Hand-over after the customer visit.

The customer supplies modules to builders of narrow label and packaging machines, who bolt them into their own frames. They want a compact web guide with its controller and operating screen built in, so that nobody has to find room for a cabinet. They expect 400 a year.

**Web.** It is 30 to 150 mm wide, runs centred at up to 100 m/min and pulls with 100 N. It rises into the guide on one side and leaves downward on the other. The stock must not bend round less than 50 mm diameter. The guide must shift the leaving web by at least 20 mm either way, at 20 mm/s or more, and hold its edge within 0.5 mm. The operator sets the edge position by hand, to 0.1 mm, while the web runs.

**Fitting.** The machine has four M8 threads, 182 mm apart in the web's direction and 140 mm along the rollers; the 140 varies by up to 3 mm. Room is 400 mm in the web's direction, 320 mm along the rollers and 250 mm high, moving parts included, leads and plugs excluded. One person lifts it in, so 9 kg at most.

**Supply and signals.** 24 V DC, 20 W in normal running. The machine needs an input that halts correction and an alarm output. Static from the web must reach the machine's earth.

**Surroundings.** Paper dust, no wash-down. People lean a hand on the rollers while threading: allow 250 N anywhere on either one.

**Money.** Factory cost should be about €900, with no more than €8,000 for all tooling.

We are an ordinary machine-building firm. We mill, turn, saw, weld, print, cut and fold sheet, and assemble. Outside suppliers cast, mould, extrude, forge, stamp, coat, wind springs and populate boards.

---

**What the web asks for**

A 150 mm web that arrives 20 mm off centre needs 190 mm of roller, so I take a 200 mm face. The stock allows 50 mm diameter; I choose 60 mm, which turns at 530 rpm at 100 m/min. With a quarter wrap, 100 N of tension loads each roller with 141 N. The two horizontal parts cancel in the frame, which leaves 200 N downward. The 250 N hand is the harder case for the structure.

**Turning about a line where nothing can stand**

Two idle rollers on a swivelling frame steer the web. A pivot in the frame's middle is the simplest. But with the web lines about 157 mm from it, a 20 mm shift takes 7.3°, and the entry roller moves 20 mm the other way and disturbs the incoming web. The frame should turn about the entry web line, yet a pivot post there would stand in the web. Curved rails would do it, but they are special parts and the cost aim rules them out.

I use two straight 10 mm guide rods instead, each tangent to a 134 mm circle about the entry line and 32° off the rollers' direction. A spherical eye slides on each. At full swing a straight rod leaves the arc by 134 × (1/cos 5.6° − 1) = 0.6 mm, which is harmless. A driven post, 185 mm from the pivot line, is the third support.

The web lines are 312 mm apart, so 5° of swing shifts the exit by 312 × sin 5° = 27 mm. Buffers stop the post at ±18 mm, or 5.6°.

**Pushing the frame, and holding it down**

The web can resist sideways only as hard as it grips the exit roller. With friction of 0.5, assumed, that is 71 N at 280 mm, or 20 N m. I rate the drive at 200 N, which gives 200 × 0.185 = 37 N m.

A 4 mm ball screw needs 200 × 0.004 / (2π × 0.9) = 0.14 N m, and a 42 mm closed-loop stepper gives 0.4 N m. A trapezoidal screw at 40 % efficiency would take 0.32 N m and have play, which the 0.5 mm edge tolerance can't afford. At 225 rpm the post moves 15 mm/s and the exit 25 mm/s.

The stalled motor pushes 0.57 kN. A matched pair of 708A bearings at the motor end takes 1.4 kN; the other end floats in a 698.

Motor, coupling and screw in line nearly fill the box's length. The slide's middle therefore lies 34 mm in front of the post, and an arm reaches back. A belt and a motor alongside would shorten the drive but take the controller's place. Two runners, 58 mm apart on one 15 mm rail, carry the slide. With 136 N of web load and frame weight on the post, the rear one bears 200 × 80/58 + 136 × 63/58 = 420 N at rated load, and about 1.35 kN at 420 N peak thrust with a hand on the exit roller. Its static rating is 5.6 kN.

A hand on the entry roller lifts the frame off the post with 250 × 84/71 = 296 N. So the disc under the frame runs between two acetal pads, below a collar shimmed to 0.05 mm of play. A ball bearing on the post pushes the disc through a slot with 2 mm of float, which absorbs the geometry's small error.

The same hand at the roller's end, with the web on, puts 0.49 kN on one eye, up to 44 mm out from its support. The rod then sees 494 × 44 / 98 = 222 MPa, which hardened shafting bears: even its soft core yields only above about 300 MPa.

**Rollers and edge sensor**

Each roller is an aluminium tube with a 2.5 mm wall on pressed plugs and shielded 6001 bearings. The bearings sit close to the side plates, so the fixed axles hardly bend. Flats on the axle ends lie in milled seats, open at the top, which keep the rollers parallel. The exit roller has 2 mm of rubberised cork for grip.

The ultrasonic fork is fixed to the box, because it must measure against the machine and not against the moving frame. Its beam lies 31 mm from the throat, more than the 27 mm shift. A sensor clamped by hand on a bar would be cheaper but can't be set to 0.1 mm on a running web. An M8 × 1 spindle moves it 102 mm, from 82 mm in front of the rollers' middle to 20 mm behind. The knob has 20 ticks of 0.05 mm, and the thread locks itself. A sprung gib takes out the side play; the thread's own play stays, so the setting should be approached from one side.

**What 400 a year pays for**

The tooling limit rules out a die-cast box. Milling one from solid starts with 16 × 11.4 × 24.8 cm of aluminium, 12 kg, most of it chips. An extruded 6063 section gives walls, ribs and screw bosses in one piece, for the price of a die; the sensor's track is extruded too. Its inside height may vary by 1.1 mm, so a shim levels the post and a foam cushion presses the slot cover against the roof.

Blocks, frame plates and front panel are milled from 6061; shallow seats locate the blocks. Cover, bearing cap and board tray are laser cut. Post, axles and collar are turned from stainless 303. Sliding strips are acetal. Screw, rail, bearings, motor, display and sensor are bought.

**Leads, assembly and service**

The main board rides on a tray behind the rear cover, with sockets for supply, signals and sensor. Its leads have loops, so the tray draws out before anything is unplugged. The sensor lead runs in clips outside. A strap from cross plate to roof takes static off the frame, and the bare drive plate joins the box to earth through toothed washers.

The drive is built on its plate and slid in from the rear. The ball nut is screwed fast only once the screw is held, so it finds its own centre. Controller and front panel close the ends. The frame is lowered onto the post, the rods are pushed through the eyes and clamped through holes in the cross plate, and then the rollers drop in. For service, two screws free a roller.

**Against the hand-over note**

- Web width and tension: met, with a 200 mm face and the loads above. Widths of 30 to 150 mm put the edge 15 to 75 mm in front of the middle, inside the sensor's range.
- Bend diameter: met, 60 and 64 mm.
- Web speed: met by the bearings at 530 rpm, as a shielded 6001 allows over 20,000; smooth running to be tested.
- Shift and its speed: met, 27 mm and 25 mm/s against 20 of each.
- Edge within 0.5 mm: to be tested.
- Setting to 0.1 mm: a tick is 0.05 mm, but the thread's play on reversing is to be tested.
- Bolt pattern: met; the feet's slots give 5 mm either way, and 3 are needed.
- Room: met, about 359 × 287 × 219 mm with the frame at its buffers and the fork level; 400 × 320 × 250 mm are allowed.
- Mass: met, about 7.8 kg of the 9 allowed, by adding up the pieces; to be weighed.
- 24 V: met, motor, edge sensor and main board all run from it. 20 W: to be tested.
- Halt input and alarm output: met, on the supply socket.
- Static to earth: path provided from the frame on, resistance to be tested. Anodising and cork insulate the rollers' surfaces, so the entry roller's shell and plugs should be left bare or an earthed brush added.
- Dust: slot cover and shields are provided; to be tested.
- 250 N hand: rods and runners hold; how far the 4 mm roof gives under the rod supports is to be tested.
- Cost and tooling: not costed; the parts and both extrusion dies must be priced against €900 and €8,000 before release. Straight rods, extrusions and bought drive parts serve them.

Some weak spots stay open. The gap between eye block and rod support closes from 24 to 9 mm and can pinch a finger; there is a warning plate, but it keeps no finger out. Before release, a fixed guard must close off this gap at both rods. Until then the need to keep fingers safe is missed. A plain wall beside the eye won't do: to cover the gap at full swing it must reach so far out that the side plate, whose lower edge hangs 8 mm below the cross plate, closes on it from 12 to about 1 mm and pinches there instead. The guard's shape has to be worked out together with the side plates' lower edges, and tried with a test finger; the model doesn't have it. Without a brake, the frame can drift when the supply is off. The customer must be asked whether it may; if not, the motor needs a brake and the box more length. At its full 1.5 A, a stalled motor on the front buffer would pull each M4 screw of the floating block with about 3.6 kN, close to its tightening force. So the controller must allow only 0.75 A over the last 3 mm before either buffer, and after switching on until it has found the centre switch; this limit isn't in the model yet and has to be written. That halves the stalled push to 0.28 kN, still above the rated 200 N, and the pull on each screw to 1.8 kN.

design.py (build123d, millimetres) builds the pieces and their assembly, and ends with product, the parts list, where each made piece names the folder of its shop programs. Part 1 of 3:

FILE: design.py
"""Compact web guide: two idle rollers on a frame that swivels above a box with actuator, controller and touch screen.

The frame has no pivot post. Two eyes slide on slanted rods that are tangent to a circle about the entry web line,
so the frame turns very nearly about that line. A post on a ball screw slide is the third support, and pushes it round.
"""
from math import acos, asin, atan2, cos, degrees, hypot, radians, sin, tan

from build123d import *


# Threads, holes and fits
PITCH = {2.5: 0.45, 3: 0.5, 4: 0.7, 5: 0.8, 8: 1.25}
CLEAR = {3: 3.4, 4: 4.5, 5: 5.5, 8: 8.4}
COUNTERBORE = {3: (6, 4.5), 4: (7.5, 4.5), 5: (9.5, 5.5), 8: (14, 5.5)}  # diameter, depth
COUNTERSINK = {3: 6.8, 4: 9}
CAP_HEAD = {2.5: (4.5, 2), 3: (5.5, 2.5), 4: (7, 3), 5: (8.5, 4), 8: (13, 5)}  # diameter, key
BUTTON_HEAD = {4: (7.6, 2.2, 3.1, 2.5)}  # ISO 7380: diameter, height, flat crown, key
RUN_OUT = 2  # pitches of drilled hole under a thread
LEAD_IN = 0.5
SLIP = 0.04
DOWEL_D, DOWEL_L, DOWEL_TIGHT, DOWEL_EASY, DOWEL_DRILL, DOWEL_DEPTH = 4, 12, 3.97, 4.03, 3.8, 7
SEAT_DEPTH, SEAT_PLAY, SEAT_R = 1, 0.1, 3.5  # shallow pockets that locate a block
CLINCH_HOLE = 4.2  # for self-clinching M3 nuts and standoffs

# Housing
BOX_W, BOX_H, BOX_R, BOX_Z = 160, 105, 6, 71.5
BOX_FRONT, BOX_REAR = -120, 128
WALL, ROOF = 2.5, 4  # as extruded, the room between floor and roof may be 1.1 off (EN 755-9)
RIB_H, RIB_TAPER = 9, 1.5
WIDE_RIB_X, WIDE_RIB_W, NARROW_RIB_X, NARROW_RIB_W = 64, 12, 17, 4
BOSS_X, BOSS_Z = 70, 41  # inner corner of the screw bosses
LAND_W, LAND_H = 10, 4.5  # thickenings that take threads
CORNER_SCREWS = [(x, z) for x in (-74, 74) for z in (-45, 45)]
CORNER_THREAD, CORNER_SINK = 10, 6
ROOF_SLOT_W, ROOF_SLOT_L = 24, 60
BOTTOM_Z, ROOF_Z = BOX_Z - BOX_H / 2, BOX_Z + BOX_H / 2
FLOOR_Z = BOTTOM_Z + WALL

# Feet: slots for four M8 screws of the host machine
FOOT_L, FOOT_W, FOOT_T, FOOT_Y = 204, 25, 10, 70
FOOT_SLOT_X, FOOT_SLOT_W, FOOT_SLOT_L = 91, 9, 19

# Front panel, display and rear cover
PANEL_W, PANEL_H, PANEL_T, PANEL_R, PANEL_BEVEL = 163, 107, 10, 7, 2
OVERLAY_W, OVERLAY_H, OVERLAY_R, FILM_T, FILM_PLAY = 141, 90, 6, 0.5, 0.5
WINDOW_W, WINDOW_H, WINDOW_R = 104, 66, 1.5
GLASS_W, GLASS_H, GLASS_R, GLASS_T, GLASS_PLAY = 114, 76, 3, 1.5, 1
DISPLAY_POCKET, GASKET_T, GASKET_FITTED = 8, 1.5, 1
LCD_W, LCD_H = 105.5, 67.2  # 4.3 inch TFT cell
LCD_PLATE_W, LCD_PLATE_H, LCD_PLATE_T = 134, 68, 1
DISPLAY_SCREWS = [(x, z) for x in (-63, 63) for z in (-29, 29)]
STANDOFF_H, STANDOFF_AF, STANDOFF_STUD, STANDOFF_THREAD = 8, 5.5, 5, 6.5
REAR_T = 2

# Swivel frame
ROLLER_X, ROLLER_Z, ROLLER_D, ROLLER_FACE = 125, 187, 60, 200
FRAME_HALF = 102  # inner faces of the side plates
SIDE_T, SIDE_R, SIDE_DROP, SIDE_KNEE, SIDE_BEVEL = 10, 20, 40, 86, 1.5
SIDE_POCKET_W, SIDE_POCKET_H, SIDE_POCKET_Y, SIDE_POCKET_DEPTH, POCKET_R = 210, 32, -2, 6, 8
STRIP_L, STRIP_W = 173.5, 11.5
LABEL_SIDE, LABEL_R, LABEL_Z = 27, 2, 183
CROSS_W, CROSS_T, CROSS_DROP, CROSS_POCKET_DEPTH = 140, 8, 28, 6
CROSS_SCREWS, CROSS_DOWELS, CROSS_THREAD = (-60, 0, 60), (-30, 30), 12
CROSS_POCKETS = [(-31, -62, 62, 48), (-31, 62, 62, 48), (42, 0, 40, 80)]  # x, y, width, length
CROSS_Z = ROLLER_Z - CROSS_DROP - CROSS_T / 2
ACCESS_D, FRAME_BOND = 8, (58, 46)  # holes over the rods' clamp screws, and the earth strap's screw

# Rollers
SHELL_BORE, SHELL_SEAT, SHELL_SEAT_L = 55, 56, 11
PLUG_L, PLUG_FLANGE, PLUG_PRESS, PLUG_HOLE, PLUG_SEAT_L = 12, 2, 0.04, 24, 10
GRIP_T, GRIP_WRAP = 2, 359.5  # the covering is wrapped on
BEARING_6001, BEARING_698, BEARING_708 = (12, 28, 8, 17.1), (8, 19, 6, 11.5), (8, 22, 7, 12.5)  # bore, outside, width, inner ring
RING_PRESS, RING_SLIP = 0.02, 0.01
AXLE_D, AXLE_THREAD = 14, 16
AXLE_SEAT_W, AXLE_SEAT_DEPTH, AXLE_FLAT, AXLE_FLAT_L = 12.02, 2, 5.5, 2.5  # each end lies on its flat in a seat open at the top
AXLE_HALF = FRAME_HALF + AXLE_SEAT_DEPTH
CLIP_12, CLIP_8 = (11.5, 16, 1, 1.1), (7.6, 11, 0.8, 0.9)  # DIN 471: groove, outside, thickness, groove width
WAVE_FITTED = 2
BEARING_Y = ROLLER_FACE / 2 - PLUG_SEAT_L  # inner faces of the roller bearings

# Slanted guides, tangent to a circle about the entry web line
PIVOT_X = ROLLER_X + ROLLER_D / 2
EYE_RADIUS, ROD_ANGLE = 134, 32
EYE_X, EYE_Y = PIVOT_X - EYE_RADIUS * cos(radians(ROD_ANGLE)), EYE_RADIUS * sin(radians(ROD_ANGLE))
ROD_D, ROD_L, ROD_Z, ROD_THREAD = 10, 95, 139, 8
ROD_SEAT_L, ROD_STOP_D = 12, 8  # the rod goes into its support up to a shoulder
BLOCK_T, SUPPORT_BACK = 14, 38  # the support stands this far along the rod from the eye
SUPPORT_L, SUPPORT_W, SUPPORT_H, SUPPORT_EAR, SUPPORT_SCREW_X = 60, 40, 26, 7, 25
SUPPORT_AXIS = ROD_Z - ROOF_Z + SEAT_DEPTH
SLIT_W, CLAMP_X, LOCK_WASHER_T = 1.5, 12, 1.2
EYE_W, EYE_DROP, EYE_R, EYE_SCREW_X, EYE_THREAD = 38, 12, 4, 13.5, 11
EYE_SEAT = 2
EYE_RISE = CROSS_Z + EYE_SEAT - ROD_Z
RACE_D, RACE_W, BALL_D, BALL_W, EYE_HOLE = 19, 6, 16, 9, 17  # ISO 12240 series E, size 10
SNAP_BORE, SNAP_GROOVE, SNAP_T, SNAP_GROOVE_W = 16.1, 19.6, 1.2, 1.3  # snap ring SB 19

# Drive post and disc
POST_X, POST_D, COLLAR_D, COLLAR_Z, COLLAR_H = -30, 19, 24, 129.5, 6
NECK_D, SPIGOT_D, SPIGOT_L, THRUST_T = 15, 12, 5, 1
LIFT_PLAY, LIFT_SHIM = 0.05, 0.3  # the disc's floor runs between two pads, under a collar that is shimmed to this play
LEVEL_SHIM, SHIM_D = 1.2, 18  # under the post, chosen from 0.1 to 2.3 so that the frame stands level
KEEPER_H, KEEPER_HUB_D, KEEPER_HUB_H, KEEPER_RECESS_D, KEEPER_RECESS = 4, 16, 1, 18.4, 1  # the thrust collar
JOURNAL_SHORT, POST_WASHER_T = 0.2, 2  # so that the washer clamps the bearing's inner ring
DISC_D, DISC_Z = 62, COLLAR_Z + COLLAR_H + THRUST_T
DISC_H = CROSS_Z - DISC_Z
DISC_FLOOR, DISC_HOLE, DISC_FLOAT = 4, 18, 2
DISC_PILOT_D, DISC_PILOT_H, DISC_PCD, DISC_THREAD = 36, 2, 48, 10
DISC_DOWEL_X = -DISC_PCD / 2  # clocks the disc's slot
KEEPER_Z = DISC_Z + DISC_FLOOR + THRUST_T + LIFT_PLAY
NECK_TOP, POST_BEARING_Z = KEEPER_Z + KEEPER_RECESS - LIFT_SHIM, KEEPER_Z + KEEPER_H

STROKE, BALL_LEAD, SCREW_Z, SLIDE_Y = 18, 4, 70, -34
PLATE_T, PLATE_R, CHANNEL_W, CHANNEL_DEPTH = 8, 3, 56, 2
PLATE_LEFT, PLATE_RIGHT, PLATE_FRONT, PLATE_REAR, PLATE_PLAY = -61, 1, -104, 71, 1
WING_RIGHT, WING_FRONT, WING_REAR = 38, -60, -12  # carries the centre switch and the earth lug
PLATE_OUTLINE = [(PLATE_LEFT, PLATE_FRONT), (PLATE_RIGHT, PLATE_FRONT), (PLATE_RIGHT, WING_FRONT), (WING_RIGHT, WING_FRONT),
                 (WING_RIGHT, WING_REAR), (PLATE_RIGHT, WING_REAR), (PLATE_RIGHT, PLATE_REAR), (PLATE_LEFT, PLATE_REAR)]
PLATE_SCREWS = [(-50, -50), (30, -50), (-50, 45), (-8, 45)]
TOOTHED_T = 0.5
PLATE_Z = FLOOR_Z + PLATE_T
CHANNEL_Z = PLATE_Z - CHANNEL_DEPTH
RAIL_Z, AXIS_H = CHANNEL_Z - SEAT_DEPTH, SCREW_Z - CHANNEL_Z
RAIL_W, RAIL_L, RAIL_H, RAIL_PITCH = 15, 140, 10, 40  # MGN15 rail
RUNNER_W, RUNNER_L, RUNNER_H, RUNNER_GAP, RUNNER_THREAD = 32, 42.1, 16, 4, 4  # MGN15C runner: C 4.6 kN, C0 5.6 kN
# The rear runner lies under the post. It bears 0.42 kN at rated thrust and web load, 1.35 kN at peak thrust with a hand on the exit roller
RUNNER_YS = (-29, 29)
RUNNER_HOLES = [(x, y) for x in (-12.5, 12.5) for y in (-10, 10)]
RUNNER_SCREWS = [(x, middle + y) for middle in RUNNER_YS for x, y in RUNNER_HOLES]
RAIL_SCREWS = [(0, (k - 1.5) * RAIL_PITCH) for k in range(4)]
BLOCK_TOP, BLOCK_SCREW_X, BLOCK_THREAD = 28, 23.5, 12
ARCH_W, ARCH_R, BLOCK_ARCH, MOUNT_ARCH = 38, 3, 15, 21  # the slide passes under the bearing blocks; the arches end this far under the screw
FLOAT_Y, FLOAT_T, FIXED_Y, FIXED_T, FIXED_HOLE = -87, 10, 14, 16, 19  # Y: the block's middle
CAP_W, CAP_T, CAP_R, CAP_THREAD = 30, 3, 3, 8.5
CAP_SCREWS = [(x, z) for x in (-10.5, 10.5) for z in (-10.5, 10.5)]
SPACER_D, SPACER_L, LOCK_NUT_H = 11, 3.5, 6.5
# The lock nut (2.5 N m) clamps the inner rings of the matched 708A pair solid and the cap pinches the outer rings, which gives the
# preload that is ground into them. The pair bears 1.4 kN along the screw; the stalled motor pushes 0.57 kN
CAP_PINCH = 0.6  # a matched pair is up to 0.5 narrower (ISO 492), and the cap (screws at 0.5 N m) must still stand off the block
FIXED_SEAT = 2 * BEARING_708[2] - CAP_PINCH
BUFFER_D, BUFFER_L, BUFFER_STUD, BUFFER_RISE, BUFFER_WELL_D, BUFFER_WELL = 10, 15, 8, 21, 11, 8
MOUNT_Y, MOUNT_T, MOUNT_TOP = 63, 8, 21
MOTOR_W, MOTOR_L, ENCODER_L, MOTOR_PILOT, MOTOR_SHAFT_D, MOTOR_SHAFT_L, MOTOR_THREAD = 42, 40, 16, 22, 5, 20, 5  # NEMA 17
MOTOR_SCREWS = [(x, z) for x in (-15.5, 15.5) for z in (-15.5, 15.5)]
MOTOR_Y = MOUNT_Y + MOUNT_T / 2
COUPLING_D, COUPLING_L, COUPLING_Y, COUPLING_SCREW_X, COUPLING_SCREW_Z, COUPLING_SEAT = 19, 25, 45.5, 6, 9.5, 2.5
BALL_SCREW_D, STUB_D, STUB_Y, STUB_END = 12, 6, 33, 44
NUT_D, NUT_L, NUT_FLANGE_D, NUT_FLANGE_T, NUT_FLATS, NUT_PCD, NUT_THREAD = 24, 40, 40, 10, 30, 32, 12  # SFU1204-4
NUT_BORE = NUT_D + 0.5  # the nut floats in here, and is screwed fast where the ball screw holds it, with the slide at the fixed end
NUT_SCREW = (4, 20)  # button heads, which stay clear of the floating block when the buffer gives
CARRIER_W, CARRIER_L, CARRIER_TOP, SADDLE_L, SADDLE_T, SADDLE_LIP = 36, 30, 30, 88, 8.5, 1.5
CARRIER_DROP = SCREW_Z - RAIL_Z - RUNNER_H
ARM_T, ARM_NOSE, ARM_CHANNEL, ARM_SCREW_Y, ARM_DOWEL_X, ARM_THREAD = 18.5, 20, 5.5, 9, 11, 14
ARM_Z = SCREW_Z + CARRIER_TOP
ARM_FLOOR_Z = ARM_Z + ARM_T - ARM_CHANNEL
SHOULDER_Z = ARM_FLOOR_Z + LEVEL_SHIM
SHUTTER_W, SHUTTER_L, SHUTTER_T, SHUTTER_PLAY = 31.6, 106, 3, 0.4
SHUTTER_Z = ROOF_Z - ROOF - SHUTTER_T
CUSHION_W, CUSHION_L, CUSHION_T = 30, 38, 6  # foam, squeezed to 4: it seals round the post and holds the slot cover against the roof
FLAG_Z, FLAG_REACH, FLAG_T, FLAG_SCREW_Y, FLAG_SLOT_L, FLAG_THREAD = 47.5, 25, 1, 7, 6, 7
FLAG_OUTLINE = [(-13, -4), (0, -4), (0, -11), (21, -11), (21, -4), (13, -4), (13, 4), (-13, 4)]  # its tail passes under the main board
SWITCH_X, SWITCH_BASE = POST_X + CARRIER_W / 2 + FLAG_REACH + FLAG_T / 2, 2.5
SWITCH_W, SWITCH_SCREWS = 13.4, [(-4, -6), (4, -6)]  # PM-L25: its foot is as wide as its fork
EARTH_AT, LUG_T = (32, -26), 0.8

BOARD_T, BOARD_HOLE = 1.6, 3.2
MAIN_W, MAIN_L, MAIN_X, MAIN_Y = 72, 120, 37, 66
MAIN_SCREWS = [(x, y) for x in (-31, 31) for y in (-54, 43)]
TRAY_W, TRAY_L, TRAY_H, TRAY_T, TRAY_STANDOFF = 74, 122, 14, 1.5, 16  # the main board draws out with the rear cover
TRAY_NUTS = [(-24, 9), (24, 9)]  # x, z in the tray's flange
TRAY_POSTS = [(x, MAIN_Y + y - BOX_REAR) for x, y in MAIN_SCREWS]
TRAY_Z = BOX_Z - BOSS_Z
MAIN_Z = TRAY_Z + TRAY_STANDOFF
TERMINAL_PITCH, HEADER_L, HEADER_H, HEADER_PINS = 5.08, 12, 8.6, 10  # the pins stand this far behind the mouth
HEADERS = {"Supply socket": (7, -16), "Sensor socket": (5, 21.5)}  # poles, x on the main board
HEADER_END, HEADER_PROUD, SOCKET_PLAY = 1, 2, 0.3  # the sockets fill their windows, and the plugs latch outside the cover
HEADER_Y = BOX_REAR + REAR_T + HEADER_PROUD - HEADER_PINS - MAIN_Y
XH_PITCH, XH_H = 2.5, 9.8
PLUGS = {"Motor plug": (4, -26, 20), "Encoder plug": (5, -25, -26), "Switch plug": (3, -18, -55), "Link plug": (10, 8, -55),
         "Earth plug": (2, -30, 33)}  # poles, x, y
PANEL_PLUG_AT, FLEX_AT = (36, 8), (0, 24)
HOLDER_W, HOLDER_T, HOLDER_BORE, HOLDER_AXIS, HOLDER_Z = 19, 1.5, 6, 5, 46
WALL_HOLDERS, REAR_HOLDER_X, LINK_HOLDER_Y = (-30, 100), -30, -56

# Sensor adjuster
KNOB_X, KNOB_Z = -119, 80
END_LEFT, END_TOP, END_BOTTOM, END_T, END_R, END_BEVEL = -18, 14, -21, 12, 2, 1  # about the screw's axis
END_RIGHT = -BOX_W / 2 - KNOB_X
END_SCREWS = (-16, 9)
TRACK_W, TRACK_L, TRACK_SLOT, TRACK_GROOVE = 28, 222, 8, 3
TRACK_ROOM_W, TRACK_ROOM_TOP, TRACK_ROOM_BOTTOM, TRACK_PLAY = 17, 11, -6.5, 0.4
TRACK_RAMP = 3.5  # a sprung gib bears on this slanted corner, and wedges the nut against the floor and the left wall
TRACK_SCREWS, TRACK_THREAD = [(-6, -10), (6, -10)], 10
TRACK_Y = BOX_FRONT + END_T
SENSOR_OUT, SENSOR_IN = 22, 80  # the beam goes from 82 before the rollers' middle to 20 behind it
SPINDLE_D, SPINDLE_LEAD, SPINDLE_THREAD, CENTRE_HOLE = 8, 1, 156, 3.5  # ISO 261 M8 x 1
JOURNAL_D, FRONT_JOURNAL, REAR_JOURNAL, SPINDLE_FLOAT = 6, 37, 9, 0.4
FLAT_AT, FLAT_L, FLAT_LIP = 2.3, 5, 1.5  # the knob's set screw sits on a flat, behind a lip
BUSH_D, BUSH_L, BUSH_FLANGE_D, BUSH_FLANGE_T = 8, 5, 12, 1
SPINDLE_INSET = BUSH_FLANGE_T + THRUST_T  # a steel washer keeps each shoulder off its bush
SPINDLE_Y, SPINDLE_L = TRACK_Y + SPINDLE_INSET, TRACK_L - 2 * SPINDLE_INSET - SPINDLE_FLOAT
SLIDER_L, SLIDER_SCREWS, SLIDER_THREAD, SLIDER_LIFT, TONGUE_W = 50, (5, 31), 7, 0.6, 7
SLIDER_BORE, SLIDER_TAPPED, SLIDER_REBATE = 8.6, 16, 6.5  # tapped at its rear end only, so that the spindle can follow the track
SLIDER_Y = SPINDLE_Y + SENSOR_OUT
GIB_X, GIB_Z, GIB_W, GIB_H, GIB_L, GIB_POCKET_W, GIB_POCKET_L, GIB_POCKET_R = 4, 5, 4, 5.5, 40.5, 8, 44, 3
GIB_BEVEL = TRACK_RAMP - (TRACK_ROOM_W / 2 - GIB_X - GIB_W) - (TRACK_ROOM_TOP - GIB_Z - GIB_H)
GIB_SPRING = (0.6, 4, 11, 15.5, 11)  # wire, outside, active coils, free and fitted length: 14 N each
GIB_SPRINGS, GIB_SPRING_Z, GIB_SPRING_HOLE = (11, 25, 39), 7.4, 4.2
STOP_D, STOP_X = 5, 5
STOP_Y = SLIDER_Y - TRACK_Y + SLIDER_L + SENSOR_IN + STOP_D / 2
BRACKET_X, BRACKET_W, BRACKET_H, BRACKET_L, BRACKET_T = -114, 30, 40, 60, 6
BRACKET_Z = KNOB_Z + TRACK_W / 2 + SLIDER_LIFT
BRACKET_SLOT_W, BRACKET_SLOT_L, BRACKET_SLOT_H, BRACKET_BEVEL = 6, 26, 27.5, 0.5
BRACKET_SCREWS = [(KNOB_X - BRACKET_X, SLIDER_Y - TRACK_Y + y) for y in SLIDER_SCREWS]
KNOB_D, KNOB_L, KNOB_BEVEL, KNOB_CAP_D, KNOB_CAP_DEPTH = 28, 25, 1.5, 23, 0.5
KNOB_BORE_L, KNOB_SCREW, KNOB_GAP, KNOB_WELL_D = 22, 18, 0.5, 12.5
KNOB_SPRING = (1.2, 11.5, 3, 18, 10)  # 50 N: it brakes the knob and keeps the spindle's shoulder on the front plate
KNOB_WELL = THRUST_T + KNOB_SPRING[4] - KNOB_GAP
FLUTES, FLUTE_D, FLUTE_DEPTH, FLUTE_L = 48, 2.5, 0.3, 14
TICKS, TICK_W, TICK_DEPTH, TICK_L = 20, 1, 0.3, 3  # 0.05 mm of travel each

# Edge sensor and its lead
SENSOR_X, SENSOR_TILT = -123, 40
SENSOR_L, SENSOR_W, SENSOR_END, SENSOR_HOLES, GLAND_AT = 80, 25, 10, 30, 58
SENSOR_DEPTH, SENSOR_BACK, SENSOR_BEAM, SENSOR_GAP, SENSOR_THREAD = 52, 11, 42, 48, 9  # the throat clears the web's whole shift
GLAND_L, LEAD_D = 17, 5.8
M12_AT, M12_SLOPE, M12_GRIP_L, M12_METAL_L, M12_PLAY = (-80, -146, 158.5), 34, 32, 20, 0.7
TERMINAL_AT, TERMINAL_TURN, TERMINAL_TIP, TERMINAL_ROLL = (-151, -166, 87.5), 41, 59, -8

UP = (Align.CENTER, Align.CENTER, Align.MIN)
DOWN = (Align.CENTER, Align.CENTER, Align.MAX)


# ---------------------------------------------------------------- features, cut at the current locations

def drilled(d, depth):
    Cylinder(d / 2, depth, align=DOWN, mode=Mode.SUBTRACT)


def tapped(d, depth):
    drilled(d, depth)
    drilled(d - PITCH[d], depth + RUN_OUT * PITCH[d])


def led_in(d, depth, lead=LEAD_IN):
    drilled(d, depth)
    Cone(d / 2, d / 2 + lead, lead, align=DOWN, mode=Mode.SUBTRACT)


def dowel_seat():
    led_in(DOWEL_TIGHT, DOWEL_DEPTH)
    drilled(DOWEL_DRILL, DOWEL_DEPTH + LEAD_IN)
    with Locations((0, 0, -DOWEL_DEPTH - LEAD_IN)):
        Cone(0, DOWEL_DRILL / 2, 0.3 * DOWEL_DRILL, align=DOWN, mode=Mode.SUBTRACT)


def counterbored(d, depth):
    drilled(CLEAR[d], depth)
    drilled(*COUNTERBORE[d])


def countersunk(d, depth, head=None):
    led_in(CLEAR[d], depth, ((head or COUNTERSINK[d]) - CLEAR[d]) / 2)


def facing(way, *points):
    """Locations on a face that looks this way."""
    return Locations(*[Plane(point, z_dir=way).location for point in points])


def bolt_circle(pcd):
    return [(pcd / 2 * cos(radians(a)), pcd / 2 * sin(radians(a))) for a in (45, 135, 225, 315)]


def along_rod(side, out=0.0, across=0.0):
    """A point of the plan, measured from the front (side -1) or rear (side 1) eye."""
    s, c = sin(radians(ROD_ANGLE)), cos(radians(ROD_ANGLE))
    return EYE_X + out * s + across * c, side * (EYE_Y + out * c - across * s)


SUPPORT_SCREWS = [along_rod(side, -SUPPORT_BACK, u * SUPPORT_SCREW_X) for side in (-1, 1) for u in (-1, 1)]
CLAMP_SCREWS = [along_rod(side, -SUPPORT_BACK, -side * CLAMP_X) for side in (-1, 1)]
EYE_SCREWS = [along_rod(side, 0, u * EYE_SCREW_X) for side in (-1, 1) for u in (-1, 1)]
DISC_SCREWS = [(POST_X + x, y) for x, y in bolt_circle(DISC_PCD)]
BLOCK_SCREWS = [(POST_X + u * BLOCK_SCREW_X, y) for y in (FIXED_Y, FLOAT_Y, MOUNT_Y) for u in (-1, 1)]
FOOT_SCREWS = [(u * WIDE_RIB_X, v * FOOT_Y) for v in (-1, 1) for u in (-1, 1)]
END_YS = (TRACK_Y - END_T / 2, TRACK_Y + TRACK_L + END_T / 2)
WALL_SCREWS = [(y, KNOB_Z - BOX_Z + z) for y in END_YS for z in END_SCREWS]
ROOF_BOND = (SUPPORT_SCREWS[1][0], 0)
PLATE_M3 = [(POST_X + x, SLIDE_Y + y) for x, y in RAIL_SCREWS] + [(SWITCH_X + x, SLIDE_Y + y) for x, y in SWITCH_SCREWS] + [EARTH_AT]
SOCKET_WINDOWS = [(-MAIN_X - x, MAIN_Z + BOARD_T + HEADER_H / 2 - BOX_Z, poles * TERMINAL_PITCH + 2 * (HEADER_END + SOCKET_PLAY),
                   HEADER_H + 2 * SOCKET_PLAY) for poles, x in HEADERS.values()]
TRAY_SCREWS = [(-MAIN_X - x, TRAY_Z + z - BOX_Z) for x, z in TRAY_NUTS]


# ---------------------------------------------------------------- box

def housing_section():
    half_w, half_h = BOX_W / 2, BOX_H / 2
    with BuildSketch() as room:
        with Locations((0, (WALL - ROOF) / 2)):
            Rectangle(BOX_W - 2 * WALL, BOX_H - WALL - ROOF)
        with GridLocations(BOX_W, BOX_H, 2, 2):
            Rectangle(BOX_W - 2 * BOSS_X, BOX_H - 2 * BOSS_Z, mode=Mode.SUBTRACT)
        with Locations(*[(x, half_h - ROOF) for x, _ in SUPPORT_SCREWS[:2]]):
            Rectangle(LAND_W, 2 * LAND_H, mode=Mode.SUBTRACT)
        with Locations(*[(WALL - half_w, z) for _, z in WALL_SCREWS[:2]]):
            Rectangle(2 * LAND_H, LAND_W, mode=Mode.SUBTRACT)
        with Locations((PLATE_LEFT - PLATE_PLAY - WALL / 2, WALL - half_h)):  # guides the drive plate in
            Rectangle(WALL, 2 * WALL, mode=Mode.SUBTRACT)
        fillet(room.vertices(), 1)
    with BuildSketch() as section:
        RectangleRounded(BOX_W, BOX_H, BOX_R)
        for x, w in ((WIDE_RIB_X, WIDE_RIB_W), (NARROW_RIB_X, NARROW_RIB_W)):
            with Locations((-x, -half_h), (x, -half_h)):
                Polygon((-w / 2, -RIB_H), (w / 2, -RIB_H), (w / 2 + RIB_TAPER, 0), (-w / 2 - RIB_TAPER, 0), align=None)
        fillet(section.vertices().group_by(Axis.Y)[0], 0.5)
        add(room.sketch, mode=Mode.SUBTRACT)
    return section.sketch


def make_housing():
    with BuildPart() as housing:
        extrude(Plane.XZ.offset(-BOX_REAR) * housing_section(), BOX_REAR - BOX_FRONT, dir=(0, -1, 0))
        with BuildSketch(Plane.XY.offset(BOX_H / 2)):
            with Locations((POST_X, 0)):
                SlotOverall(ROOF_SLOT_L, ROOF_SLOT_W, rotation=90)
        extrude(amount=-ROOF, mode=Mode.SUBTRACT)
        with BuildSketch(Plane.XY.offset(BOX_H / 2)):  # seats of the rod supports
            for side in (-1, 1):
                with Locations(along_rod(side, -SUPPORT_BACK)):
                    RectangleRounded(SUPPORT_L + 2 * SEAT_R, BLOCK_T + SEAT_PLAY, SEAT_R, rotation=-side * ROD_ANGLE)
        extrude(amount=-SEAT_DEPTH, mode=Mode.SUBTRACT)
        with Locations(*[(x, y, BOX_H / 2) for x, y in SUPPORT_SCREWS]):
            drilled(5, ROOF + LAND_H)
        with Locations((*ROOF_BOND, BOX_H / 2)):  # for the frame's earth strap
            drilled(3, ROOF + LAND_H)
        with facing((0, 0, -1), *[(x, y, -BOX_H / 2 - RIB_H) for x, y in FOOT_SCREWS]):
            drilled(5, RIB_H + WALL)
        with facing((0, 0, -1), *[(x, y, -BOX_H / 2) for x, y in PLATE_SCREWS]):
            drilled(CLEAR[4], WALL)
        with facing((-1, 0, 0), *[(-BOX_W / 2, y, z) for y, z in WALL_SCREWS]):
            drilled(4, WALL + LAND_H)
        for y, way in ((BOX_FRONT, -1), (BOX_REAR, 1)):
            with facing((0, way, 0), *[(x, y, z) for x, z in CORNER_SCREWS]):
                tapped(3, CORNER_THREAD)
    return housing.part


def make_foot():
    with BuildPart() as foot:
        with BuildSketch():
            Rectangle(FOOT_L, FOOT_W)
            with GridLocations(2 * FOOT_SLOT_X, 0, 2, 1):
                SlotOverall(FOOT_SLOT_L, FOOT_SLOT_W, rotation=90, mode=Mode.SUBTRACT)
        extrude(amount=FOOT_T)
        with facing((0, 0, -1), (-WIDE_RIB_X, 0, 0), (WIDE_RIB_X, 0, 0)):
            counterbored(5, FOOT_T)
    return foot.part


def make_front_panel():
    with BuildPart() as panel:
        with BuildSketch():
            RectangleRounded(PANEL_W, PANEL_H, PANEL_R)
        extrude(amount=PANEL_T)
        chamfer(panel.edges().group_by(Axis.Z)[-1], PANEL_BEVEL)
        with BuildSketch(Plane.XY.offset(PANEL_T)):
            RectangleRounded(OVERLAY_W + FILM_PLAY, OVERLAY_H + FILM_PLAY, OVERLAY_R + FILM_PLAY / 2)
        extrude(amount=-FILM_T, mode=Mode.SUBTRACT)
        with BuildSketch():
            RectangleRounded(WINDOW_W, WINDOW_H, WINDOW_R)
        extrude(amount=PANEL_T, mode=Mode.SUBTRACT)
        with BuildSketch():
            RectangleRounded(GLASS_W + 2 * GLASS_PLAY, GLASS_H + 2 * GLASS_PLAY, GLASS_R + GLASS_PLAY)
        extrude(amount=DISPLAY_POCKET, mode=Mode.SUBTRACT)
        with Locations(*[(x, y, PANEL_T) for x, y in CORNER_SCREWS]):
            countersunk(3, PANEL_T, CORNER_SINK)
        with facing((0, 0, -1), *[(x, y, 0) for x, y in DISPLAY_SCREWS]):
            tapped(3, STANDOFF_THREAD)
    return panel.part


def make_overlay():
    with BuildPart() as overlay:
        with BuildSketch():
            RectangleRounded(OVERLAY_W, OVERLAY_H, OVERLAY_R)
            RectangleRounded(WINDOW_W, WINDOW_H, WINDOW_R, mode=Mode.SUBTRACT)
        extrude(amount=FILM_T)
    return overlay.part


def make_display_gasket():
    with BuildPart() as gasket:
        with BuildSketch():
            RectangleRounded(GLASS_W, GLASS_H, GLASS_R)
            RectangleRounded(WINDOW_W, WINDOW_H, WINDOW_R, mode=Mode.SUBTRACT)
        extrude(amount=GASKET_T)
    return gasket.part


def make_rear_cover():
    with BuildPart() as cover:
        with BuildSketch():
            RectangleRounded(BOX_W, BOX_H, BOX_R)
            for x, y, w, h in SOCKET_WINDOWS:
                with Locations((x, y)):
                    RectangleRounded(w, h, LEAD_IN, mode=Mode.SUBTRACT)
            with Locations(*TRAY_SCREWS):
                Circle(CLEAR[3] / 2, mode=Mode.SUBTRACT)
        extrude(amount=REAR_T)
        with Locations(*[(x, y, REAR_T) for x, y in CORNER_SCREWS]):
            countersunk(3, REAR_T, CORNER_SINK)
    return cover.part


def make_board_tray():
    with BuildPart() as tray:
        with BuildSketch(Plane.YZ) as section:
            Polygon((-TRAY_L, 0), (0, 0), (0, TRAY_H), (-TRAY_T, TRAY_H), (-TRAY_T, TRAY_T), (-TRAY_L, TRAY_T), align=None)
            fillet(section.vertices().sort_by_distance((-TRAY_T, TRAY_T, 0))[0], TRAY_T)
            fillet(section.vertices().sort_by_distance((0, 0, 0))[0], 2 * TRAY_T)
        extrude(amount=TRAY_W / 2, both=True)
        with Locations(*[(x, y, TRAY_T) for x, y in TRAY_POSTS]):
            drilled(CLINCH_HOLE, TRAY_T)
        with facing((0, 1, 0), *[(x, 0, z) for x, z in TRAY_NUTS]):
            drilled(CLINCH_HOLE, TRAY_T)
    return tray.part


def make_main_board():
    with BuildPart() as board:
        with BuildSketch():
            Rectangle(MAIN_W, MAIN_L)
            with Locations(*MAIN_SCREWS):
                Circle(BOARD_HOLE / 2, mode=Mode.SUBTRACT)
        extrude(amount=BOARD_T)
    return board.part


def make_display_board():
    with BuildPart() as board:
        with BuildSketch():
            Rectangle(LCD_PLATE_W, LCD_PLATE_H)
            with Locations(*DISPLAY_SCREWS):
                Circle(BOARD_HOLE / 2, mode=Mode.SUBTRACT)
        extrude(amount=BOARD_T)
    return board.part


# ---------------------------------------------------------------- swivel frame and rollers

def side_plate_slope():
    """Direction from the roller's axis to where the slanted edge meets the round end, in radians."""
    dx, dy = SIDE_KNEE - ROLLER_X, -SIDE_DROP
    return atan2(dy, dx) + acos(SIDE_R / hypot(dx, dy))


def make_side_plate():
    slope = side_plate_slope()
    meets = (ROLLER_X + SIDE_R * cos(slope), SIDE_R * sin(slope))
    with BuildPart() as plate:
        with BuildSketch():
            with BuildLine():
                Line((SIDE_KNEE, -SIDE_DROP), meets)
                ThreePointArc(meets, (ROLLER_X + SIDE_R, 0), (ROLLER_X, SIDE_R))
                mirror(about=Plane.YZ)
                Line((-ROLLER_X, SIDE_R), (ROLLER_X, SIDE_R))
                Line((-SIDE_KNEE, -SIDE_DROP), (SIDE_KNEE, -SIDE_DROP))
            make_face()
        extrude(amount=SIDE_T)
        chamfer(plate.edges().group_by(Axis.Z)[-1], SIDE_BEVEL)
        with BuildSketch(Plane.XY.offset(SIDE_T)):  # recess for the strip that hides the frame screws
            with Locations((0, -CROSS_DROP)):
                SlotOverall(STRIP_L + FILM_PLAY, STRIP_W + FILM_PLAY)
        extrude(amount=-FILM_T, mode=Mode.SUBTRACT)
        with BuildSketch():
            with Locations((0, SIDE_POCKET_Y)):
                RectangleRounded(SIDE_POCKET_W, SIDE_POCKET_H, POCKET_R)
        extrude(amount=SIDE_POCKET_DEPTH, mode=Mode.SUBTRACT)
        with BuildSketch():  # seats of the axles
            with Locations((-ROLLER_X, -AXLE_FLAT), (ROLLER_X, -AXLE_FLAT)):
                RectangleRounded(AXLE_SEAT_W, AXLE_FLAT + SIDE_R + SEAT_R, SEAT_R, align=(Align.CENTER, Align.MIN))
        extrude(amount=AXLE_SEAT_DEPTH, mode=Mode.SUBTRACT)
        with Locations((-ROLLER_X, 0, SIDE_T), (ROLLER_X, 0, SIDE_T)):
            drilled(CLEAR[8], SIDE_T)
            led_in(*COUNTERBORE[8])
        with Locations(*[(x, -CROSS_DROP, SIDE_T - FILM_T) for x in CROSS_SCREWS]):
            counterbored(4, SIDE_T)
        with facing((0, 0, -1), *[(x, -CROSS_DROP, 0) for x in CROSS_DOWELS]):
            led_in(DOWEL_EASY, SIDE_T)
    return plate.part


def make_cover_strip():
    with BuildPart() as strip:
        with BuildSketch():
            SlotOverall(STRIP_L, STRIP_W)
        extrude(amount=FILM_T)
    return strip.part


def make_warning_plate():
    with BuildPart() as label:
        with BuildSketch() as outline:
            RegularPolygon(LABEL_SIDE / 3 ** 0.5, 3, rotation=90)
            fillet(outline.vertices(), LABEL_R)
        extrude(amount=FILM_T)
    return label.part


def make_cross_plate():
    with BuildPart() as plate:
        with BuildSketch():
            Rectangle(CROSS_W, 2 * FRAME_HALF)
        extrude(amount=CROSS_T)
        with BuildSketch():  # these leave ribs from the disc to both eyes, and a skin that keeps fingers out
            for x, y, w, h in CROSS_POCKETS:
                with Locations((x, y)):
                    RectangleRounded(w, h, POCKET_R)
        extrude(amount=CROSS_POCKET_DEPTH, mode=Mode.SUBTRACT)
        with BuildSketch():  # seats of the eye blocks
            for side in (-1, 1):
                with Locations(along_rod(side)):
                    RectangleRounded(EYE_W + 2 * SEAT_R, BLOCK_T + SEAT_PLAY, SEAT_R, rotation=-side * ROD_ANGLE)
        extrude(amount=EYE_SEAT, mode=Mode.SUBTRACT)
        with facing((0, 0, -1), (POST_X, 0, 0)):
            led_in(DISC_PILOT_D, CROSS_T)
        with facing((0, 0, -1), (POST_X + DISC_DOWEL_X, 0, 0)):
            led_in(DOWEL_EASY, CROSS_T)
        for d, points in ((CLEAR[5], EYE_SCREWS + DISC_SCREWS), (ACCESS_D, CLAMP_SCREWS), (3, [FRAME_BOND])):
            with Locations(*[(x, y, CROSS_T) for x, y in points]):
                drilled(d, CROSS_T)
        for side in (-1, 1):
            with facing((0, side, 0), *[(x, side * FRAME_HALF, CROSS_T / 2) for x in CROSS_SCREWS]):
                tapped(4, CROSS_THREAD)
            with facing((0, side, 0), *[(x, side * FRAME_HALF, CROSS_T / 2) for x in CROSS_DOWELS]):
                dowel_seat()
    return plate.part


def make_roller_shell():
    half = ROLLER_FACE / 2 - PLUG_FLANGE
    with BuildPart() as shell:
        Cylinder(ROLLER_D / 2, 2 * half)
        Hole(SHELL_BORE / 2)
        for end in (-1, 1):
            with facing((0, 0, end), (0, 0, end * half)):
                led_in(SHELL_SEAT, SHELL_SEAT_L)
    return shell.part


def make_roller_plug():
    with BuildPart() as plug:
        Cylinder((SHELL_SEAT + PLUG_PRESS) / 2, PLUG_L, align=DOWN)
        Cylinder(ROLLER_D / 2, PLUG_FLANGE, align=DOWN)
        rims = plug.edges().filter_by(GeomType.CIRCLE).sort_by(Axis.Z)
        chamfer([rims[0], rims[-1]], LEAD_IN)
        drilled(PLUG_HOLE, PLUG_L)
        led_in(BEARING_6001[1] - RING_PRESS, PLUG_SEAT_L)  # N7 seat of a 6001 bearing
    return plug.part


def make_grip_sleeve():
    with BuildPart() as sleeve:
        with BuildSketch(Plane.XZ):
            with Locations(((ROLLER_D + GRIP_T) / 2, 0)):
                Rectangle(GRIP_T, ROLLER_FACE - 2 * PLUG_FLANGE)
        revolve(axis=Axis.Z, revolution_arc=GRIP_WRAP)
    return sleeve.part


def axle_ends():
    """End, shoulder and the circlip's inner face: the front bearing is located, the rear one floats on a wave washer."""
    outer = BEARING_Y + BEARING_6001[2]
    return (1, BEARING_Y, outer), (-1, BEARING_Y - 1, outer + WAVE_FITTED)


def make_axle():
    groove_d, _, clip_t, groove_w = CLIP_12
    with BuildPart() as axle:
        Cylinder((BEARING_6001[0] - RING_SLIP) / 2, 2 * AXLE_HALF)
        chamfer(axle.edges().filter_by(GeomType.CIRCLE), LEAD_IN)
        for end, shoulder, clip in axle_ends():
            with facing((0, 0, end), (0, 0, 0)):
                Cylinder(AXLE_D / 2, shoulder, align=UP)
            with BuildSketch(Plane.XY.offset(end * (clip + clip_t))):
                Circle(AXLE_D / 2)
                Circle(groove_d / 2, mode=Mode.SUBTRACT)
            extrude(amount=-end * groove_w, mode=Mode.SUBTRACT)
            with facing((0, 0, end), (0, 0, end * AXLE_HALF)):
                tapped(8, AXLE_THREAD)
            with Locations((0, -AXLE_FLAT, end * AXLE_HALF)):
                Box(AXLE_D, AXLE_D, 2 * AXLE_FLAT_L, align=(Align.CENTER, Align.MAX, Align.CENTER), mode=Mode.SUBTRACT)
    return axle.part


def make_rod_support():
    with BuildPart() as support:
        with BuildSketch():
            Rectangle(SUPPORT_L, SUPPORT_EAR, align=(Align.CENTER, Align.MIN))
            Rectangle(SUPPORT_W, SUPPORT_H, align=(Align.CENTER, Align.MIN))
            with Locations((0, SUPPORT_AXIS)):
                Rectangle(SUPPORT_W, SLIT_W, align=(Align.MIN, Align.CENTER), mode=Mode.SUBTRACT)
        extrude(amount=BLOCK_T / 2, both=True)
        with Locations((0, SUPPORT_AXIS, BLOCK_T / 2)):
            drilled(ROD_STOP_D, BLOCK_T)
            led_in(ROD_D, ROD_SEAT_L)  # H7 on h6 shafting
        with facing((0, 1, 0), (-SUPPORT_SCREW_X, SUPPORT_EAR, 0), (SUPPORT_SCREW_X, SUPPORT_EAR, 0)):
            drilled(CLEAR[5], SUPPORT_EAR)
        with facing((0, 1, 0), (CLAMP_X, SUPPORT_H, 0)):
            counterbored(4, SUPPORT_H - SUPPORT_AXIS)
            drilled(4, SUPPORT_H)
    return support.part


def make_guide_rod():
    with BuildPart() as rod:
        Cylinder(ROD_D / 2, ROD_L, align=UP)
        chamfer(rod.edges().filter_by(GeomType.CIRCLE), LEAD_IN)
        with Locations((0, 0, ROD_L)):
            tapped(4, ROD_THREAD)  # for a puller
    return rod.part


def make_eye_block():
    with BuildPart() as block:
        with BuildSketch() as outline:
            with Locations((0, -EYE_DROP)):
                Rectangle(EYE_W, EYE_DROP + EYE_RISE, align=(Align.CENTER, Align.MIN))
            fillet(outline.vertices().group_by(Axis.Y)[0], EYE_R)
        extrude(amount=BLOCK_T / 2, both=True)
        chamfer(block.edges().filter_by(Axis.Z, reverse=True), LEAD_IN)
        with Locations((0, 0, BLOCK_T / 2)):
            drilled(EYE_HOLE, BLOCK_T)
            led_in(RACE_D - RING_PRESS, (BLOCK_T + RACE_W) / 2)
        with Locations((0, 0, RACE_W / 2 + SNAP_GROOVE_W)):
            drilled(SNAP_GROOVE, SNAP_GROOVE_W)
        with facing((0, 1, 0), (-EYE_SCREW_X, EYE_RISE, 0), (EYE_SCREW_X, EYE_RISE, 0)):
            tapped(5, EYE_THREAD)
    return block.part


def make_drive_disc():
    with BuildPart() as disc:
        Cylinder(DISC_D / 2, DISC_H, align=UP)
        Cylinder((DISC_PILOT_D - SLIP) / 2, DISC_H + DISC_PILOT_H, align=UP)
        with BuildSketch(Plane.XY.offset(DISC_FLOOR)):  # the post's bearing rolls along X in this slot
            SlotCenterToCenter(DISC_FLOAT, BEARING_6001[1] + SLIP)
        extrude(amount=DISC_H, mode=Mode.SUBTRACT)
        chamfer(disc.edges().group_by(Axis.Z)[0] + disc.edges().group_by(Axis.Z)[-1], LEAD_IN)
        Hole(DISC_HOLE / 2)
        with Locations(*[(x, y, DISC_H) for x, y in bolt_circle(DISC_PCD)]):
            tapped(5, DISC_THREAD)
        with Locations((DISC_DOWEL_X, 0, DISC_H)):
            dowel_seat()
    return disc.part


def post_steps():
    """Diameter, from and to of each step of the post, measured from its shoulder on the levelling shim."""
    collar, neck, top = (z - SHOULDER_Z for z in (COLLAR_Z, NECK_TOP, POST_BEARING_Z + BEARING_6001[2] - JOURNAL_SHORT))
    return [(SPIGOT_D - SLIP, -SPIGOT_L, 0), (POST_D, 0, collar), (COLLAR_D, collar, collar + COLLAR_H),
            (NECK_D, collar + COLLAR_H, neck), (BEARING_6001[0] - RING_SLIP, neck, top)]


def make_drive_post():
    with BuildPart() as post:
        for d, low, high in post_steps():
            with Locations((0, 0, low)):
                Cylinder(d / 2, high - low, align=UP)
        rims = post.edges().filter_by(GeomType.CIRCLE).sort_by(Axis.Z)
        chamfer([rims[0], rims[-1]], LEAD_IN)
        Hole(CLEAR[5] / 2)
    return post.part


def ring(bore, outside, height):
    with BuildPart() as body:
        Cylinder(outside / 2, height, align=UP)
        Hole(bore / 2)
    return body.part


def make_thrust_pad():
    return ring(NECK_D + SHUTTER_PLAY, COLLAR_D, THRUST_T)


def make_thrust_collar():
    with BuildPart() as collar:
        Cylinder(COLLAR_D / 2, KEEPER_H - KEEPER_HUB_H, align=UP)
        Cylinder(KEEPER_HUB_D / 2, KEEPER_H, align=UP)
        Hole((BEARING_6001[0] + SEAT_PLAY) / 2)
        with facing((0, 0, -1), (0, 0, 0)):
            led_in(KEEPER_RECESS_D, KEEPER_RECESS)
    return collar.part


# ---------------------------------------------------------------- actuator

def make_drive_plate():
    with BuildPart() as plate:
        with BuildSketch() as outline:
            Polygon(*PLATE_OUTLINE, align=None)
            fillet(outline.vertices(), PLATE_R)
        extrude(amount=PLATE_T)
        with Locations((POST_X, (PLATE_FRONT + PLATE_REAR) / 2, PLATE_T)):  # one stepped channel lines up blocks, motor mount and rail
            for width, depth in ((CHANNEL_W, CHANNEL_DEPTH), (RAIL_W, CHANNEL_DEPTH + SEAT_DEPTH)):
                Box(width + SEAT_PLAY, PLATE_REAR - PLATE_FRONT, depth, align=DOWN, mode=Mode.SUBTRACT)
        for d, points in ((4, PLATE_SCREWS), (3, PLATE_M3)):
            with Locations(*[(x, y, PLATE_T) for x, y in points]):
                drilled(d, PLATE_T)
        with facing((0, 0, -1), *[(x, y, 0) for x, y in BLOCK_SCREWS]):
            countersunk(4, PLATE_T)
    return plate.part


def pedestal(top, thickness, arch=BLOCK_ARCH):
    """A block that stands on two legs in the drive plate's channel, about the screw's axis."""
    with BuildPart() as block:
        with BuildSketch():
            with Locations((0, (top - AXIS_H) / 2)):
                Rectangle(CHANNEL_W, top + AXIS_H)
            with Locations((0, -AXIS_H)):
                RectangleRounded(ARCH_W, 2 * (AXIS_H - arch), ARCH_R, mode=Mode.SUBTRACT)
        extrude(amount=thickness / 2, both=True)
        with facing((0, -1, 0), (-BLOCK_SCREW_X, -AXIS_H, 0), (BLOCK_SCREW_X, -AXIS_H, 0)):
            tapped(4, BLOCK_THREAD)
    return block.part


def make_fixed_block():
    with BuildPart() as block:
        add(pedestal(BLOCK_TOP, FIXED_T))
        with Locations((0, 0, FIXED_T / 2)):
            drilled(FIXED_HOLE, FIXED_T)
            led_in(BEARING_708[1], FIXED_SEAT)  # H7 seat of two 708A bearings
            with Locations(*CAP_SCREWS):
                tapped(3, CAP_THREAD)
        with facing((0, 0, -1), (0, BUFFER_RISE, -FIXED_T / 2)):
            drilled(4, FIXED_T)
            drilled(BUFFER_WELL_D, BUFFER_WELL)
    return block.part


def make_floating_block():
    with BuildPart() as block:
        add(pedestal(BLOCK_TOP, FLOAT_T))
        with Locations((0, 0, FLOAT_T / 2)):
            led_in(BEARING_698[1], FLOAT_T)  # H7 seat of a 698 bearing
            with Locations((0, BUFFER_RISE)):
                drilled(4, FLOAT_T)
    return block.part


def make_motor_mount():
    with BuildPart() as mount:
        add(pedestal(MOUNT_TOP, MOUNT_T, MOUNT_ARCH))
        with Locations((0, 0, MOUNT_T / 2)):
            led_in(MOTOR_PILOT, MOUNT_T)  # NEMA 17 face
            with Locations(*MOTOR_SCREWS):
                drilled(CLEAR[3], MOUNT_T)
    return mount.part


def make_bearing_cap():
    with BuildPart() as cap:
        with BuildSketch():
            RectangleRounded(CAP_W, CAP_W, CAP_R)
            Circle(FIXED_HOLE / 2, mode=Mode.SUBTRACT)
            with Locations(*CAP_SCREWS):
                Circle(CLEAR[3] / 2, mode=Mode.SUBTRACT)
        extrude(amount=CAP_T)
    return cap.part


def make_bearing_spacer():
    return ring(BEARING_708[0] + SEAT_PLAY, SPACER_D, SPACER_L)

def make_nut_carrier():
    with BuildPart() as carrier:
        with Locations((0, 0, -CARRIER_DROP)):
            Box(CARRIER_W, CARRIER_L, CARRIER_DROP + CARRIER_TOP, align=UP)
        with Locations((0, 0, -CARRIER_DROP - SADDLE_LIP)):  # the saddle, with a channel that takes both runners
            Box(CARRIER_W, SADDLE_L, SADDLE_LIP + SADDLE_T, align=UP)
            Box(RUNNER_W + SEAT_PLAY, SADDLE_L, SADDLE_LIP, align=UP, mode=Mode.SUBTRACT)
        with facing((0, -1, 0), (0, -CARRIER_L / 2, 0)):
            led_in(NUT_BORE, CARRIER_L)
        with facing((0, -1, 0), *[(x, -CARRIER_L / 2, z) for x, z in bolt_circle(NUT_PCD)]):
            tapped(4, NUT_THREAD)
        with Locations(*[(x, y, SADDLE_T - CARRIER_DROP) for x, y in RUNNER_SCREWS]):
            drilled(CLEAR[3], SADDLE_T)
        with Locations((0, -ARM_SCREW_Y, CARRIER_TOP), (0, ARM_SCREW_Y, CARRIER_TOP)):
            tapped(5, ARM_THREAD)
        with Locations((-ARM_DOWEL_X, 0, CARRIER_TOP), (ARM_DOWEL_X, 0, CARRIER_TOP)):
            dowel_seat()
        with facing((1, 0, 0), *[(CARRIER_W / 2, v * FLAG_SCREW_Y, FLAG_Z - SCREW_Z) for v in (-1, 1)]):
            tapped(3, FLAG_THREAD)
    return carrier.part


def make_post_arm():
    tail, floor = SLIDE_Y - CARRIER_L / 2, ARM_T - ARM_CHANNEL
    with BuildPart() as arm:
        with Locations((0, (tail + ARM_NOSE) / 2, ARM_T)):
            Box(CARRIER_W, ARM_NOSE - tail, ARM_T, align=DOWN)
            Box(SHUTTER_W + SHUTTER_PLAY, ARM_NOSE - tail, ARM_CHANNEL, align=DOWN, mode=Mode.SUBTRACT)
        with Locations((0, 0, floor)):
            led_in(SPIGOT_D, SPIGOT_L)
            drilled(5, floor)
        with Locations((0, SLIDE_Y - ARM_SCREW_Y, floor), (0, SLIDE_Y + ARM_SCREW_Y, floor)):
            counterbored(5, floor)
        with facing((0, 0, -1), (-ARM_DOWEL_X, SLIDE_Y, 0), (ARM_DOWEL_X, SLIDE_Y, 0)):
            led_in(DOWEL_EASY, floor)
    return arm.part


def make_slot_cover():
    with BuildPart() as cover:
        with BuildSketch():
            RectangleRounded(SHUTTER_W, SHUTTER_L, CAP_R)
            Circle((POST_D + SHUTTER_PLAY) / 2, mode=Mode.SUBTRACT)
        extrude(amount=SHUTTER_T)
    return cover.part


def make_cover_cushion():
    with BuildPart() as cushion:
        with BuildSketch():
            RectangleRounded(CUSHION_W, CUSHION_L, CAP_R)
            Circle(POST_D / 2, mode=Mode.SUBTRACT)
        extrude(amount=CUSHION_T)
    return cushion.part


def make_flag():
    with BuildPart() as flag:
        with BuildSketch() as outline:
            Polygon(*FLAG_OUTLINE, align=None)
            fillet(outline.vertices(), FLAG_T)
            with GridLocations(2 * FLAG_SCREW_Y, 0, 2, 1):
                SlotOverall(FLAG_SLOT_L, CLEAR[3], mode=Mode.SUBTRACT)
        extrude(amount=FLAG_T)
    return flag.part


# ---------------------------------------------------------------- sensor adjuster

def make_end_plate():
    with BuildPart() as plate:
        with BuildSketch() as outline:
            with Locations(((END_LEFT + END_RIGHT) / 2, (END_TOP + END_BOTTOM) / 2)):
                Rectangle(END_RIGHT - END_LEFT, END_TOP - END_BOTTOM)
            fillet(outline.vertices().group_by(Axis.X)[0], END_R)
        extrude(amount=END_T / 2, both=True)
        chamfer(plate.edges().filter_by(Axis.Z, reverse=True), END_BEVEL)
        for end in (-1, 1):  # alike on both faces, so that it serves at either end
            with facing((0, 0, end), (0, 0, end * END_T / 2)):
                led_in(BUSH_D, END_T / 2)
            with facing((0, 0, end), *[(x, y, end * END_T / 2) for x, y in TRACK_SCREWS]):
                countersunk(3, END_T / 2)
        with facing((-1, 0, 0), *[(END_LEFT, y, 0) for y in END_SCREWS]):
            counterbored(4, END_RIGHT - END_LEFT)
    return plate.part


def track_section():
    with BuildSketch() as room:
        with Locations((0, (TRACK_ROOM_TOP + TRACK_ROOM_BOTTOM) / 2)):
            Rectangle(TRACK_ROOM_W, TRACK_ROOM_TOP - TRACK_ROOM_BOTTOM)
        chamfer(room.vertices().group_by(Axis.X)[-1].sort_by(Axis.Y)[-1], TRACK_RAMP)
    with BuildSketch() as section:
        Rectangle(TRACK_W, TRACK_W)
        add(room.sketch, mode=Mode.SUBTRACT)
        Rectangle(TRACK_SLOT, TRACK_W, align=(Align.CENTER, Align.MIN), mode=Mode.SUBTRACT)
        with GridLocations(TRACK_W, 0, 2, 1):
            Rectangle(2 * TRACK_GROOVE, TRACK_SLOT, mode=Mode.SUBTRACT)
        fillet(section.vertices(), 0.5)
    return section.sketch


def make_sensor_track():
    with BuildPart() as track:
        extrude(Plane.XZ * track_section(), TRACK_L, dir=(0, 1, 0))
        for y, way in ((0, -1), (TRACK_L, 1)):
            with facing((0, way, 0), *[(x, y, z) for x, z in TRACK_SCREWS]):
                tapped(3, TRACK_THREAD)
        with Locations((STOP_X, STOP_Y, TRACK_ROOM_BOTTOM)):
            drilled(STOP_D, TRACK_W)
    return track.part


def make_sensor_nut():
    left, top, corner = -TRACK_ROOM_W / 2, TRACK_W / 2 + SLIDER_LIFT, (Align.MIN, Align.MIN, Align.MIN)
    with BuildPart() as nut:
        with Locations((left, 0, TRACK_ROOM_BOTTOM)):
            Box(TRACK_ROOM_W - TRACK_PLAY, SLIDER_L, top - TRACK_ROOM_BOTTOM, align=corner)
        chamfer(nut.edges().group_by(Axis.Z)[0], LEAD_IN)
        with Locations((left, 0, TRACK_ROOM_TOP - TRACK_PLAY), (TONGUE_W / 2, 0, SLIDER_REBATE)):
            Box((TRACK_ROOM_W - TONGUE_W) / 2, SLIDER_L, top, align=corner, mode=Mode.SUBTRACT)
        with BuildSketch(Plane.XY.offset(GIB_Z)):  # the gib's pocket
            with Locations((TONGUE_W / 2, SLIDER_L / 2)):
                RectangleRounded(GIB_POCKET_W, GIB_POCKET_L, GIB_POCKET_R, align=(Align.MIN, Align.CENTER))
        extrude(amount=GIB_H, mode=Mode.SUBTRACT)
        with facing((1, 0, 0), *[(GIB_X, y, GIB_SPRING_Z) for y in GIB_SPRINGS]):
            drilled(GIB_SPRING_HOLE, GIB_SPRING[4])
        with facing((0, -1, 0), (0, 0, 0)):
            drilled(SPINDLE_D, SLIDER_L)  # M8 x 1
            drilled(SLIDER_BORE, SLIDER_L - SLIDER_TAPPED)
        with Locations(*[(0, y, top) for y in SLIDER_SCREWS]):
            tapped(3, SLIDER_THREAD)
    return nut.part


def make_gib():
    with BuildPart() as gib:
        Box(GIB_W, GIB_L, GIB_H, align=(Align.MIN, Align.CENTER, Align.MIN))
        chamfer(gib.edges().group_by(Axis.Z)[-1].sort_by(Axis.X)[-1], GIB_BEVEL)
    return gib.part


def coil(wire, outside, turns, free, fitted):
    return ring(outside - 2 * wire, outside, fitted)


def make_gib_spring():
    return coil(*GIB_SPRING)


def make_knob_spring():
    return coil(*KNOB_SPRING)


def make_sensor_spindle():
    with BuildPart() as spindle:
        with Locations((0, 0, FRONT_JOURNAL)):
            Cylinder((JOURNAL_D - SLIP) / 2, FRONT_JOURNAL + SPINDLE_L + REAR_JOURNAL, align=DOWN)
        chamfer(spindle.edges().filter_by(GeomType.CIRCLE), LEAD_IN)
        Cylinder(SPINDLE_D / 2, SPINDLE_L, align=DOWN)  # M8 x 1
        with Locations((0, 0, FRONT_JOURNAL)):
            Cone(0, CENTRE_HOLE / 2, CENTRE_HOLE / 2, align=DOWN, mode=Mode.SUBTRACT)
        with Locations((0, -FLAT_AT, FRONT_JOURNAL - FLAT_LIP)):  # flat for the knob's set screw
            Box(JOURNAL_D, JOURNAL_D, FLAT_L, align=(Align.CENTER, Align.MAX, Align.MAX), mode=Mode.SUBTRACT)
    return spindle.part


def make_sensor_bracket():
    corner = (Align.CENTER, Align.MIN, Align.MIN)
    with BuildPart() as bracket:
        Box(BRACKET_W, BRACKET_L, BRACKET_T, align=corner)
        Box(BRACKET_W, BRACKET_T, BRACKET_H, align=corner)
        chamfer(bracket.edges().group_by(Axis.Y)[0], BRACKET_BEVEL)
        with BuildSketch(Plane.XZ):
            with Locations((0, BRACKET_SLOT_H)):
                SlotOverall(BRACKET_SLOT_L, BRACKET_SLOT_W)
        extrude(amount=-BRACKET_T, mode=Mode.SUBTRACT)
        with Locations(*[(x, y, BRACKET_T) for x, y in BRACKET_SCREWS]):
            countersunk(3, BRACKET_T)
    return bracket.part


def make_knob():
    with BuildPart() as knob:
        Cylinder(KNOB_D / 2, KNOB_L, align=UP)
        chamfer(knob.edges().sort_by(Axis.Z)[-1], KNOB_BEVEL)
        with Locations((0, 0, KNOB_L)):
            drilled(KNOB_CAP_D, KNOB_CAP_DEPTH)
            with PolarLocations((KNOB_D + FLUTE_D) / 2 - FLUTE_DEPTH, FLUTES):
                drilled(FLUTE_D, FLUTE_L)
        with Locations((0, 0, TICK_L)):
            with PolarLocations((KNOB_D + TICK_W) / 2 - TICK_DEPTH, TICKS):
                drilled(TICK_W, TICK_L)
        with facing((0, 0, -1), (0, 0, 0)):
            drilled(JOURNAL_D, KNOB_BORE_L)
            led_in(KNOB_WELL_D, KNOB_WELL)
        with facing((0, -1, 0), (0, -KNOB_D / 2, KNOB_SCREW)):
            drilled(4, KNOB_D / 2)
    return knob.part


# ---------------------------------------------------------------- standard parts

def hexagon(flats, z):
    with BuildSketch(Plane.XY.offset(z)) as outline:
        RegularPolygon(flats / 2, 6, major_radius=False)
    return outline.sketch


def shank(d, length):
    with BuildPart() as body:
        Cylinder(d / 2, length, align=DOWN)
        chamfer(body.edges().sort_by(Axis.Z)[0], min(0.12 * d, 0.6))
    return body.part


def make_cap_screw(d, length, head_h=None):
    (head_d, key), head_h = CAP_HEAD[d], head_h or d
    with BuildPart() as screw:
        Cylinder(head_d / 2, head_h, align=UP)
        chamfer(screw.edges().sort_by(Axis.Z)[-1], 0.08 * d)
        add(shank(d, length))
        extrude(hexagon(key, head_h), -0.55 * head_h, mode=Mode.SUBTRACT)
    return screw.part


def make_button_screw(d, length):
    head_d, head_h, crown_d, key = BUTTON_HEAD[d]
    rim, crown = (head_d / 2, 0.15 * head_h), (crown_d / 2, head_h)
    with BuildPart() as screw:
        with BuildSketch(Plane.XZ):
            with BuildLine():
                Polyline(crown, (0, head_h), (0, 0), (head_d / 2, 0), rim)
                RadiusArc(rim, crown, -0.6 * head_d)
            make_face()
        revolve(axis=Axis.Z)
        add(shank(d, length))
        extrude(hexagon(key, head_h), -0.6 * head_h, mode=Mode.SUBTRACT)
    return screw.part


def make_countersunk_screw(d, length):
    with BuildPart() as screw:
        Cone(d / 2, 1.12 * d, 0.62 * d, align=DOWN)
        add(shank(d, length))
        extrude(hexagon((d + 1) / 2, 0), -0.44 * d, mode=Mode.SUBTRACT)
    return screw.part
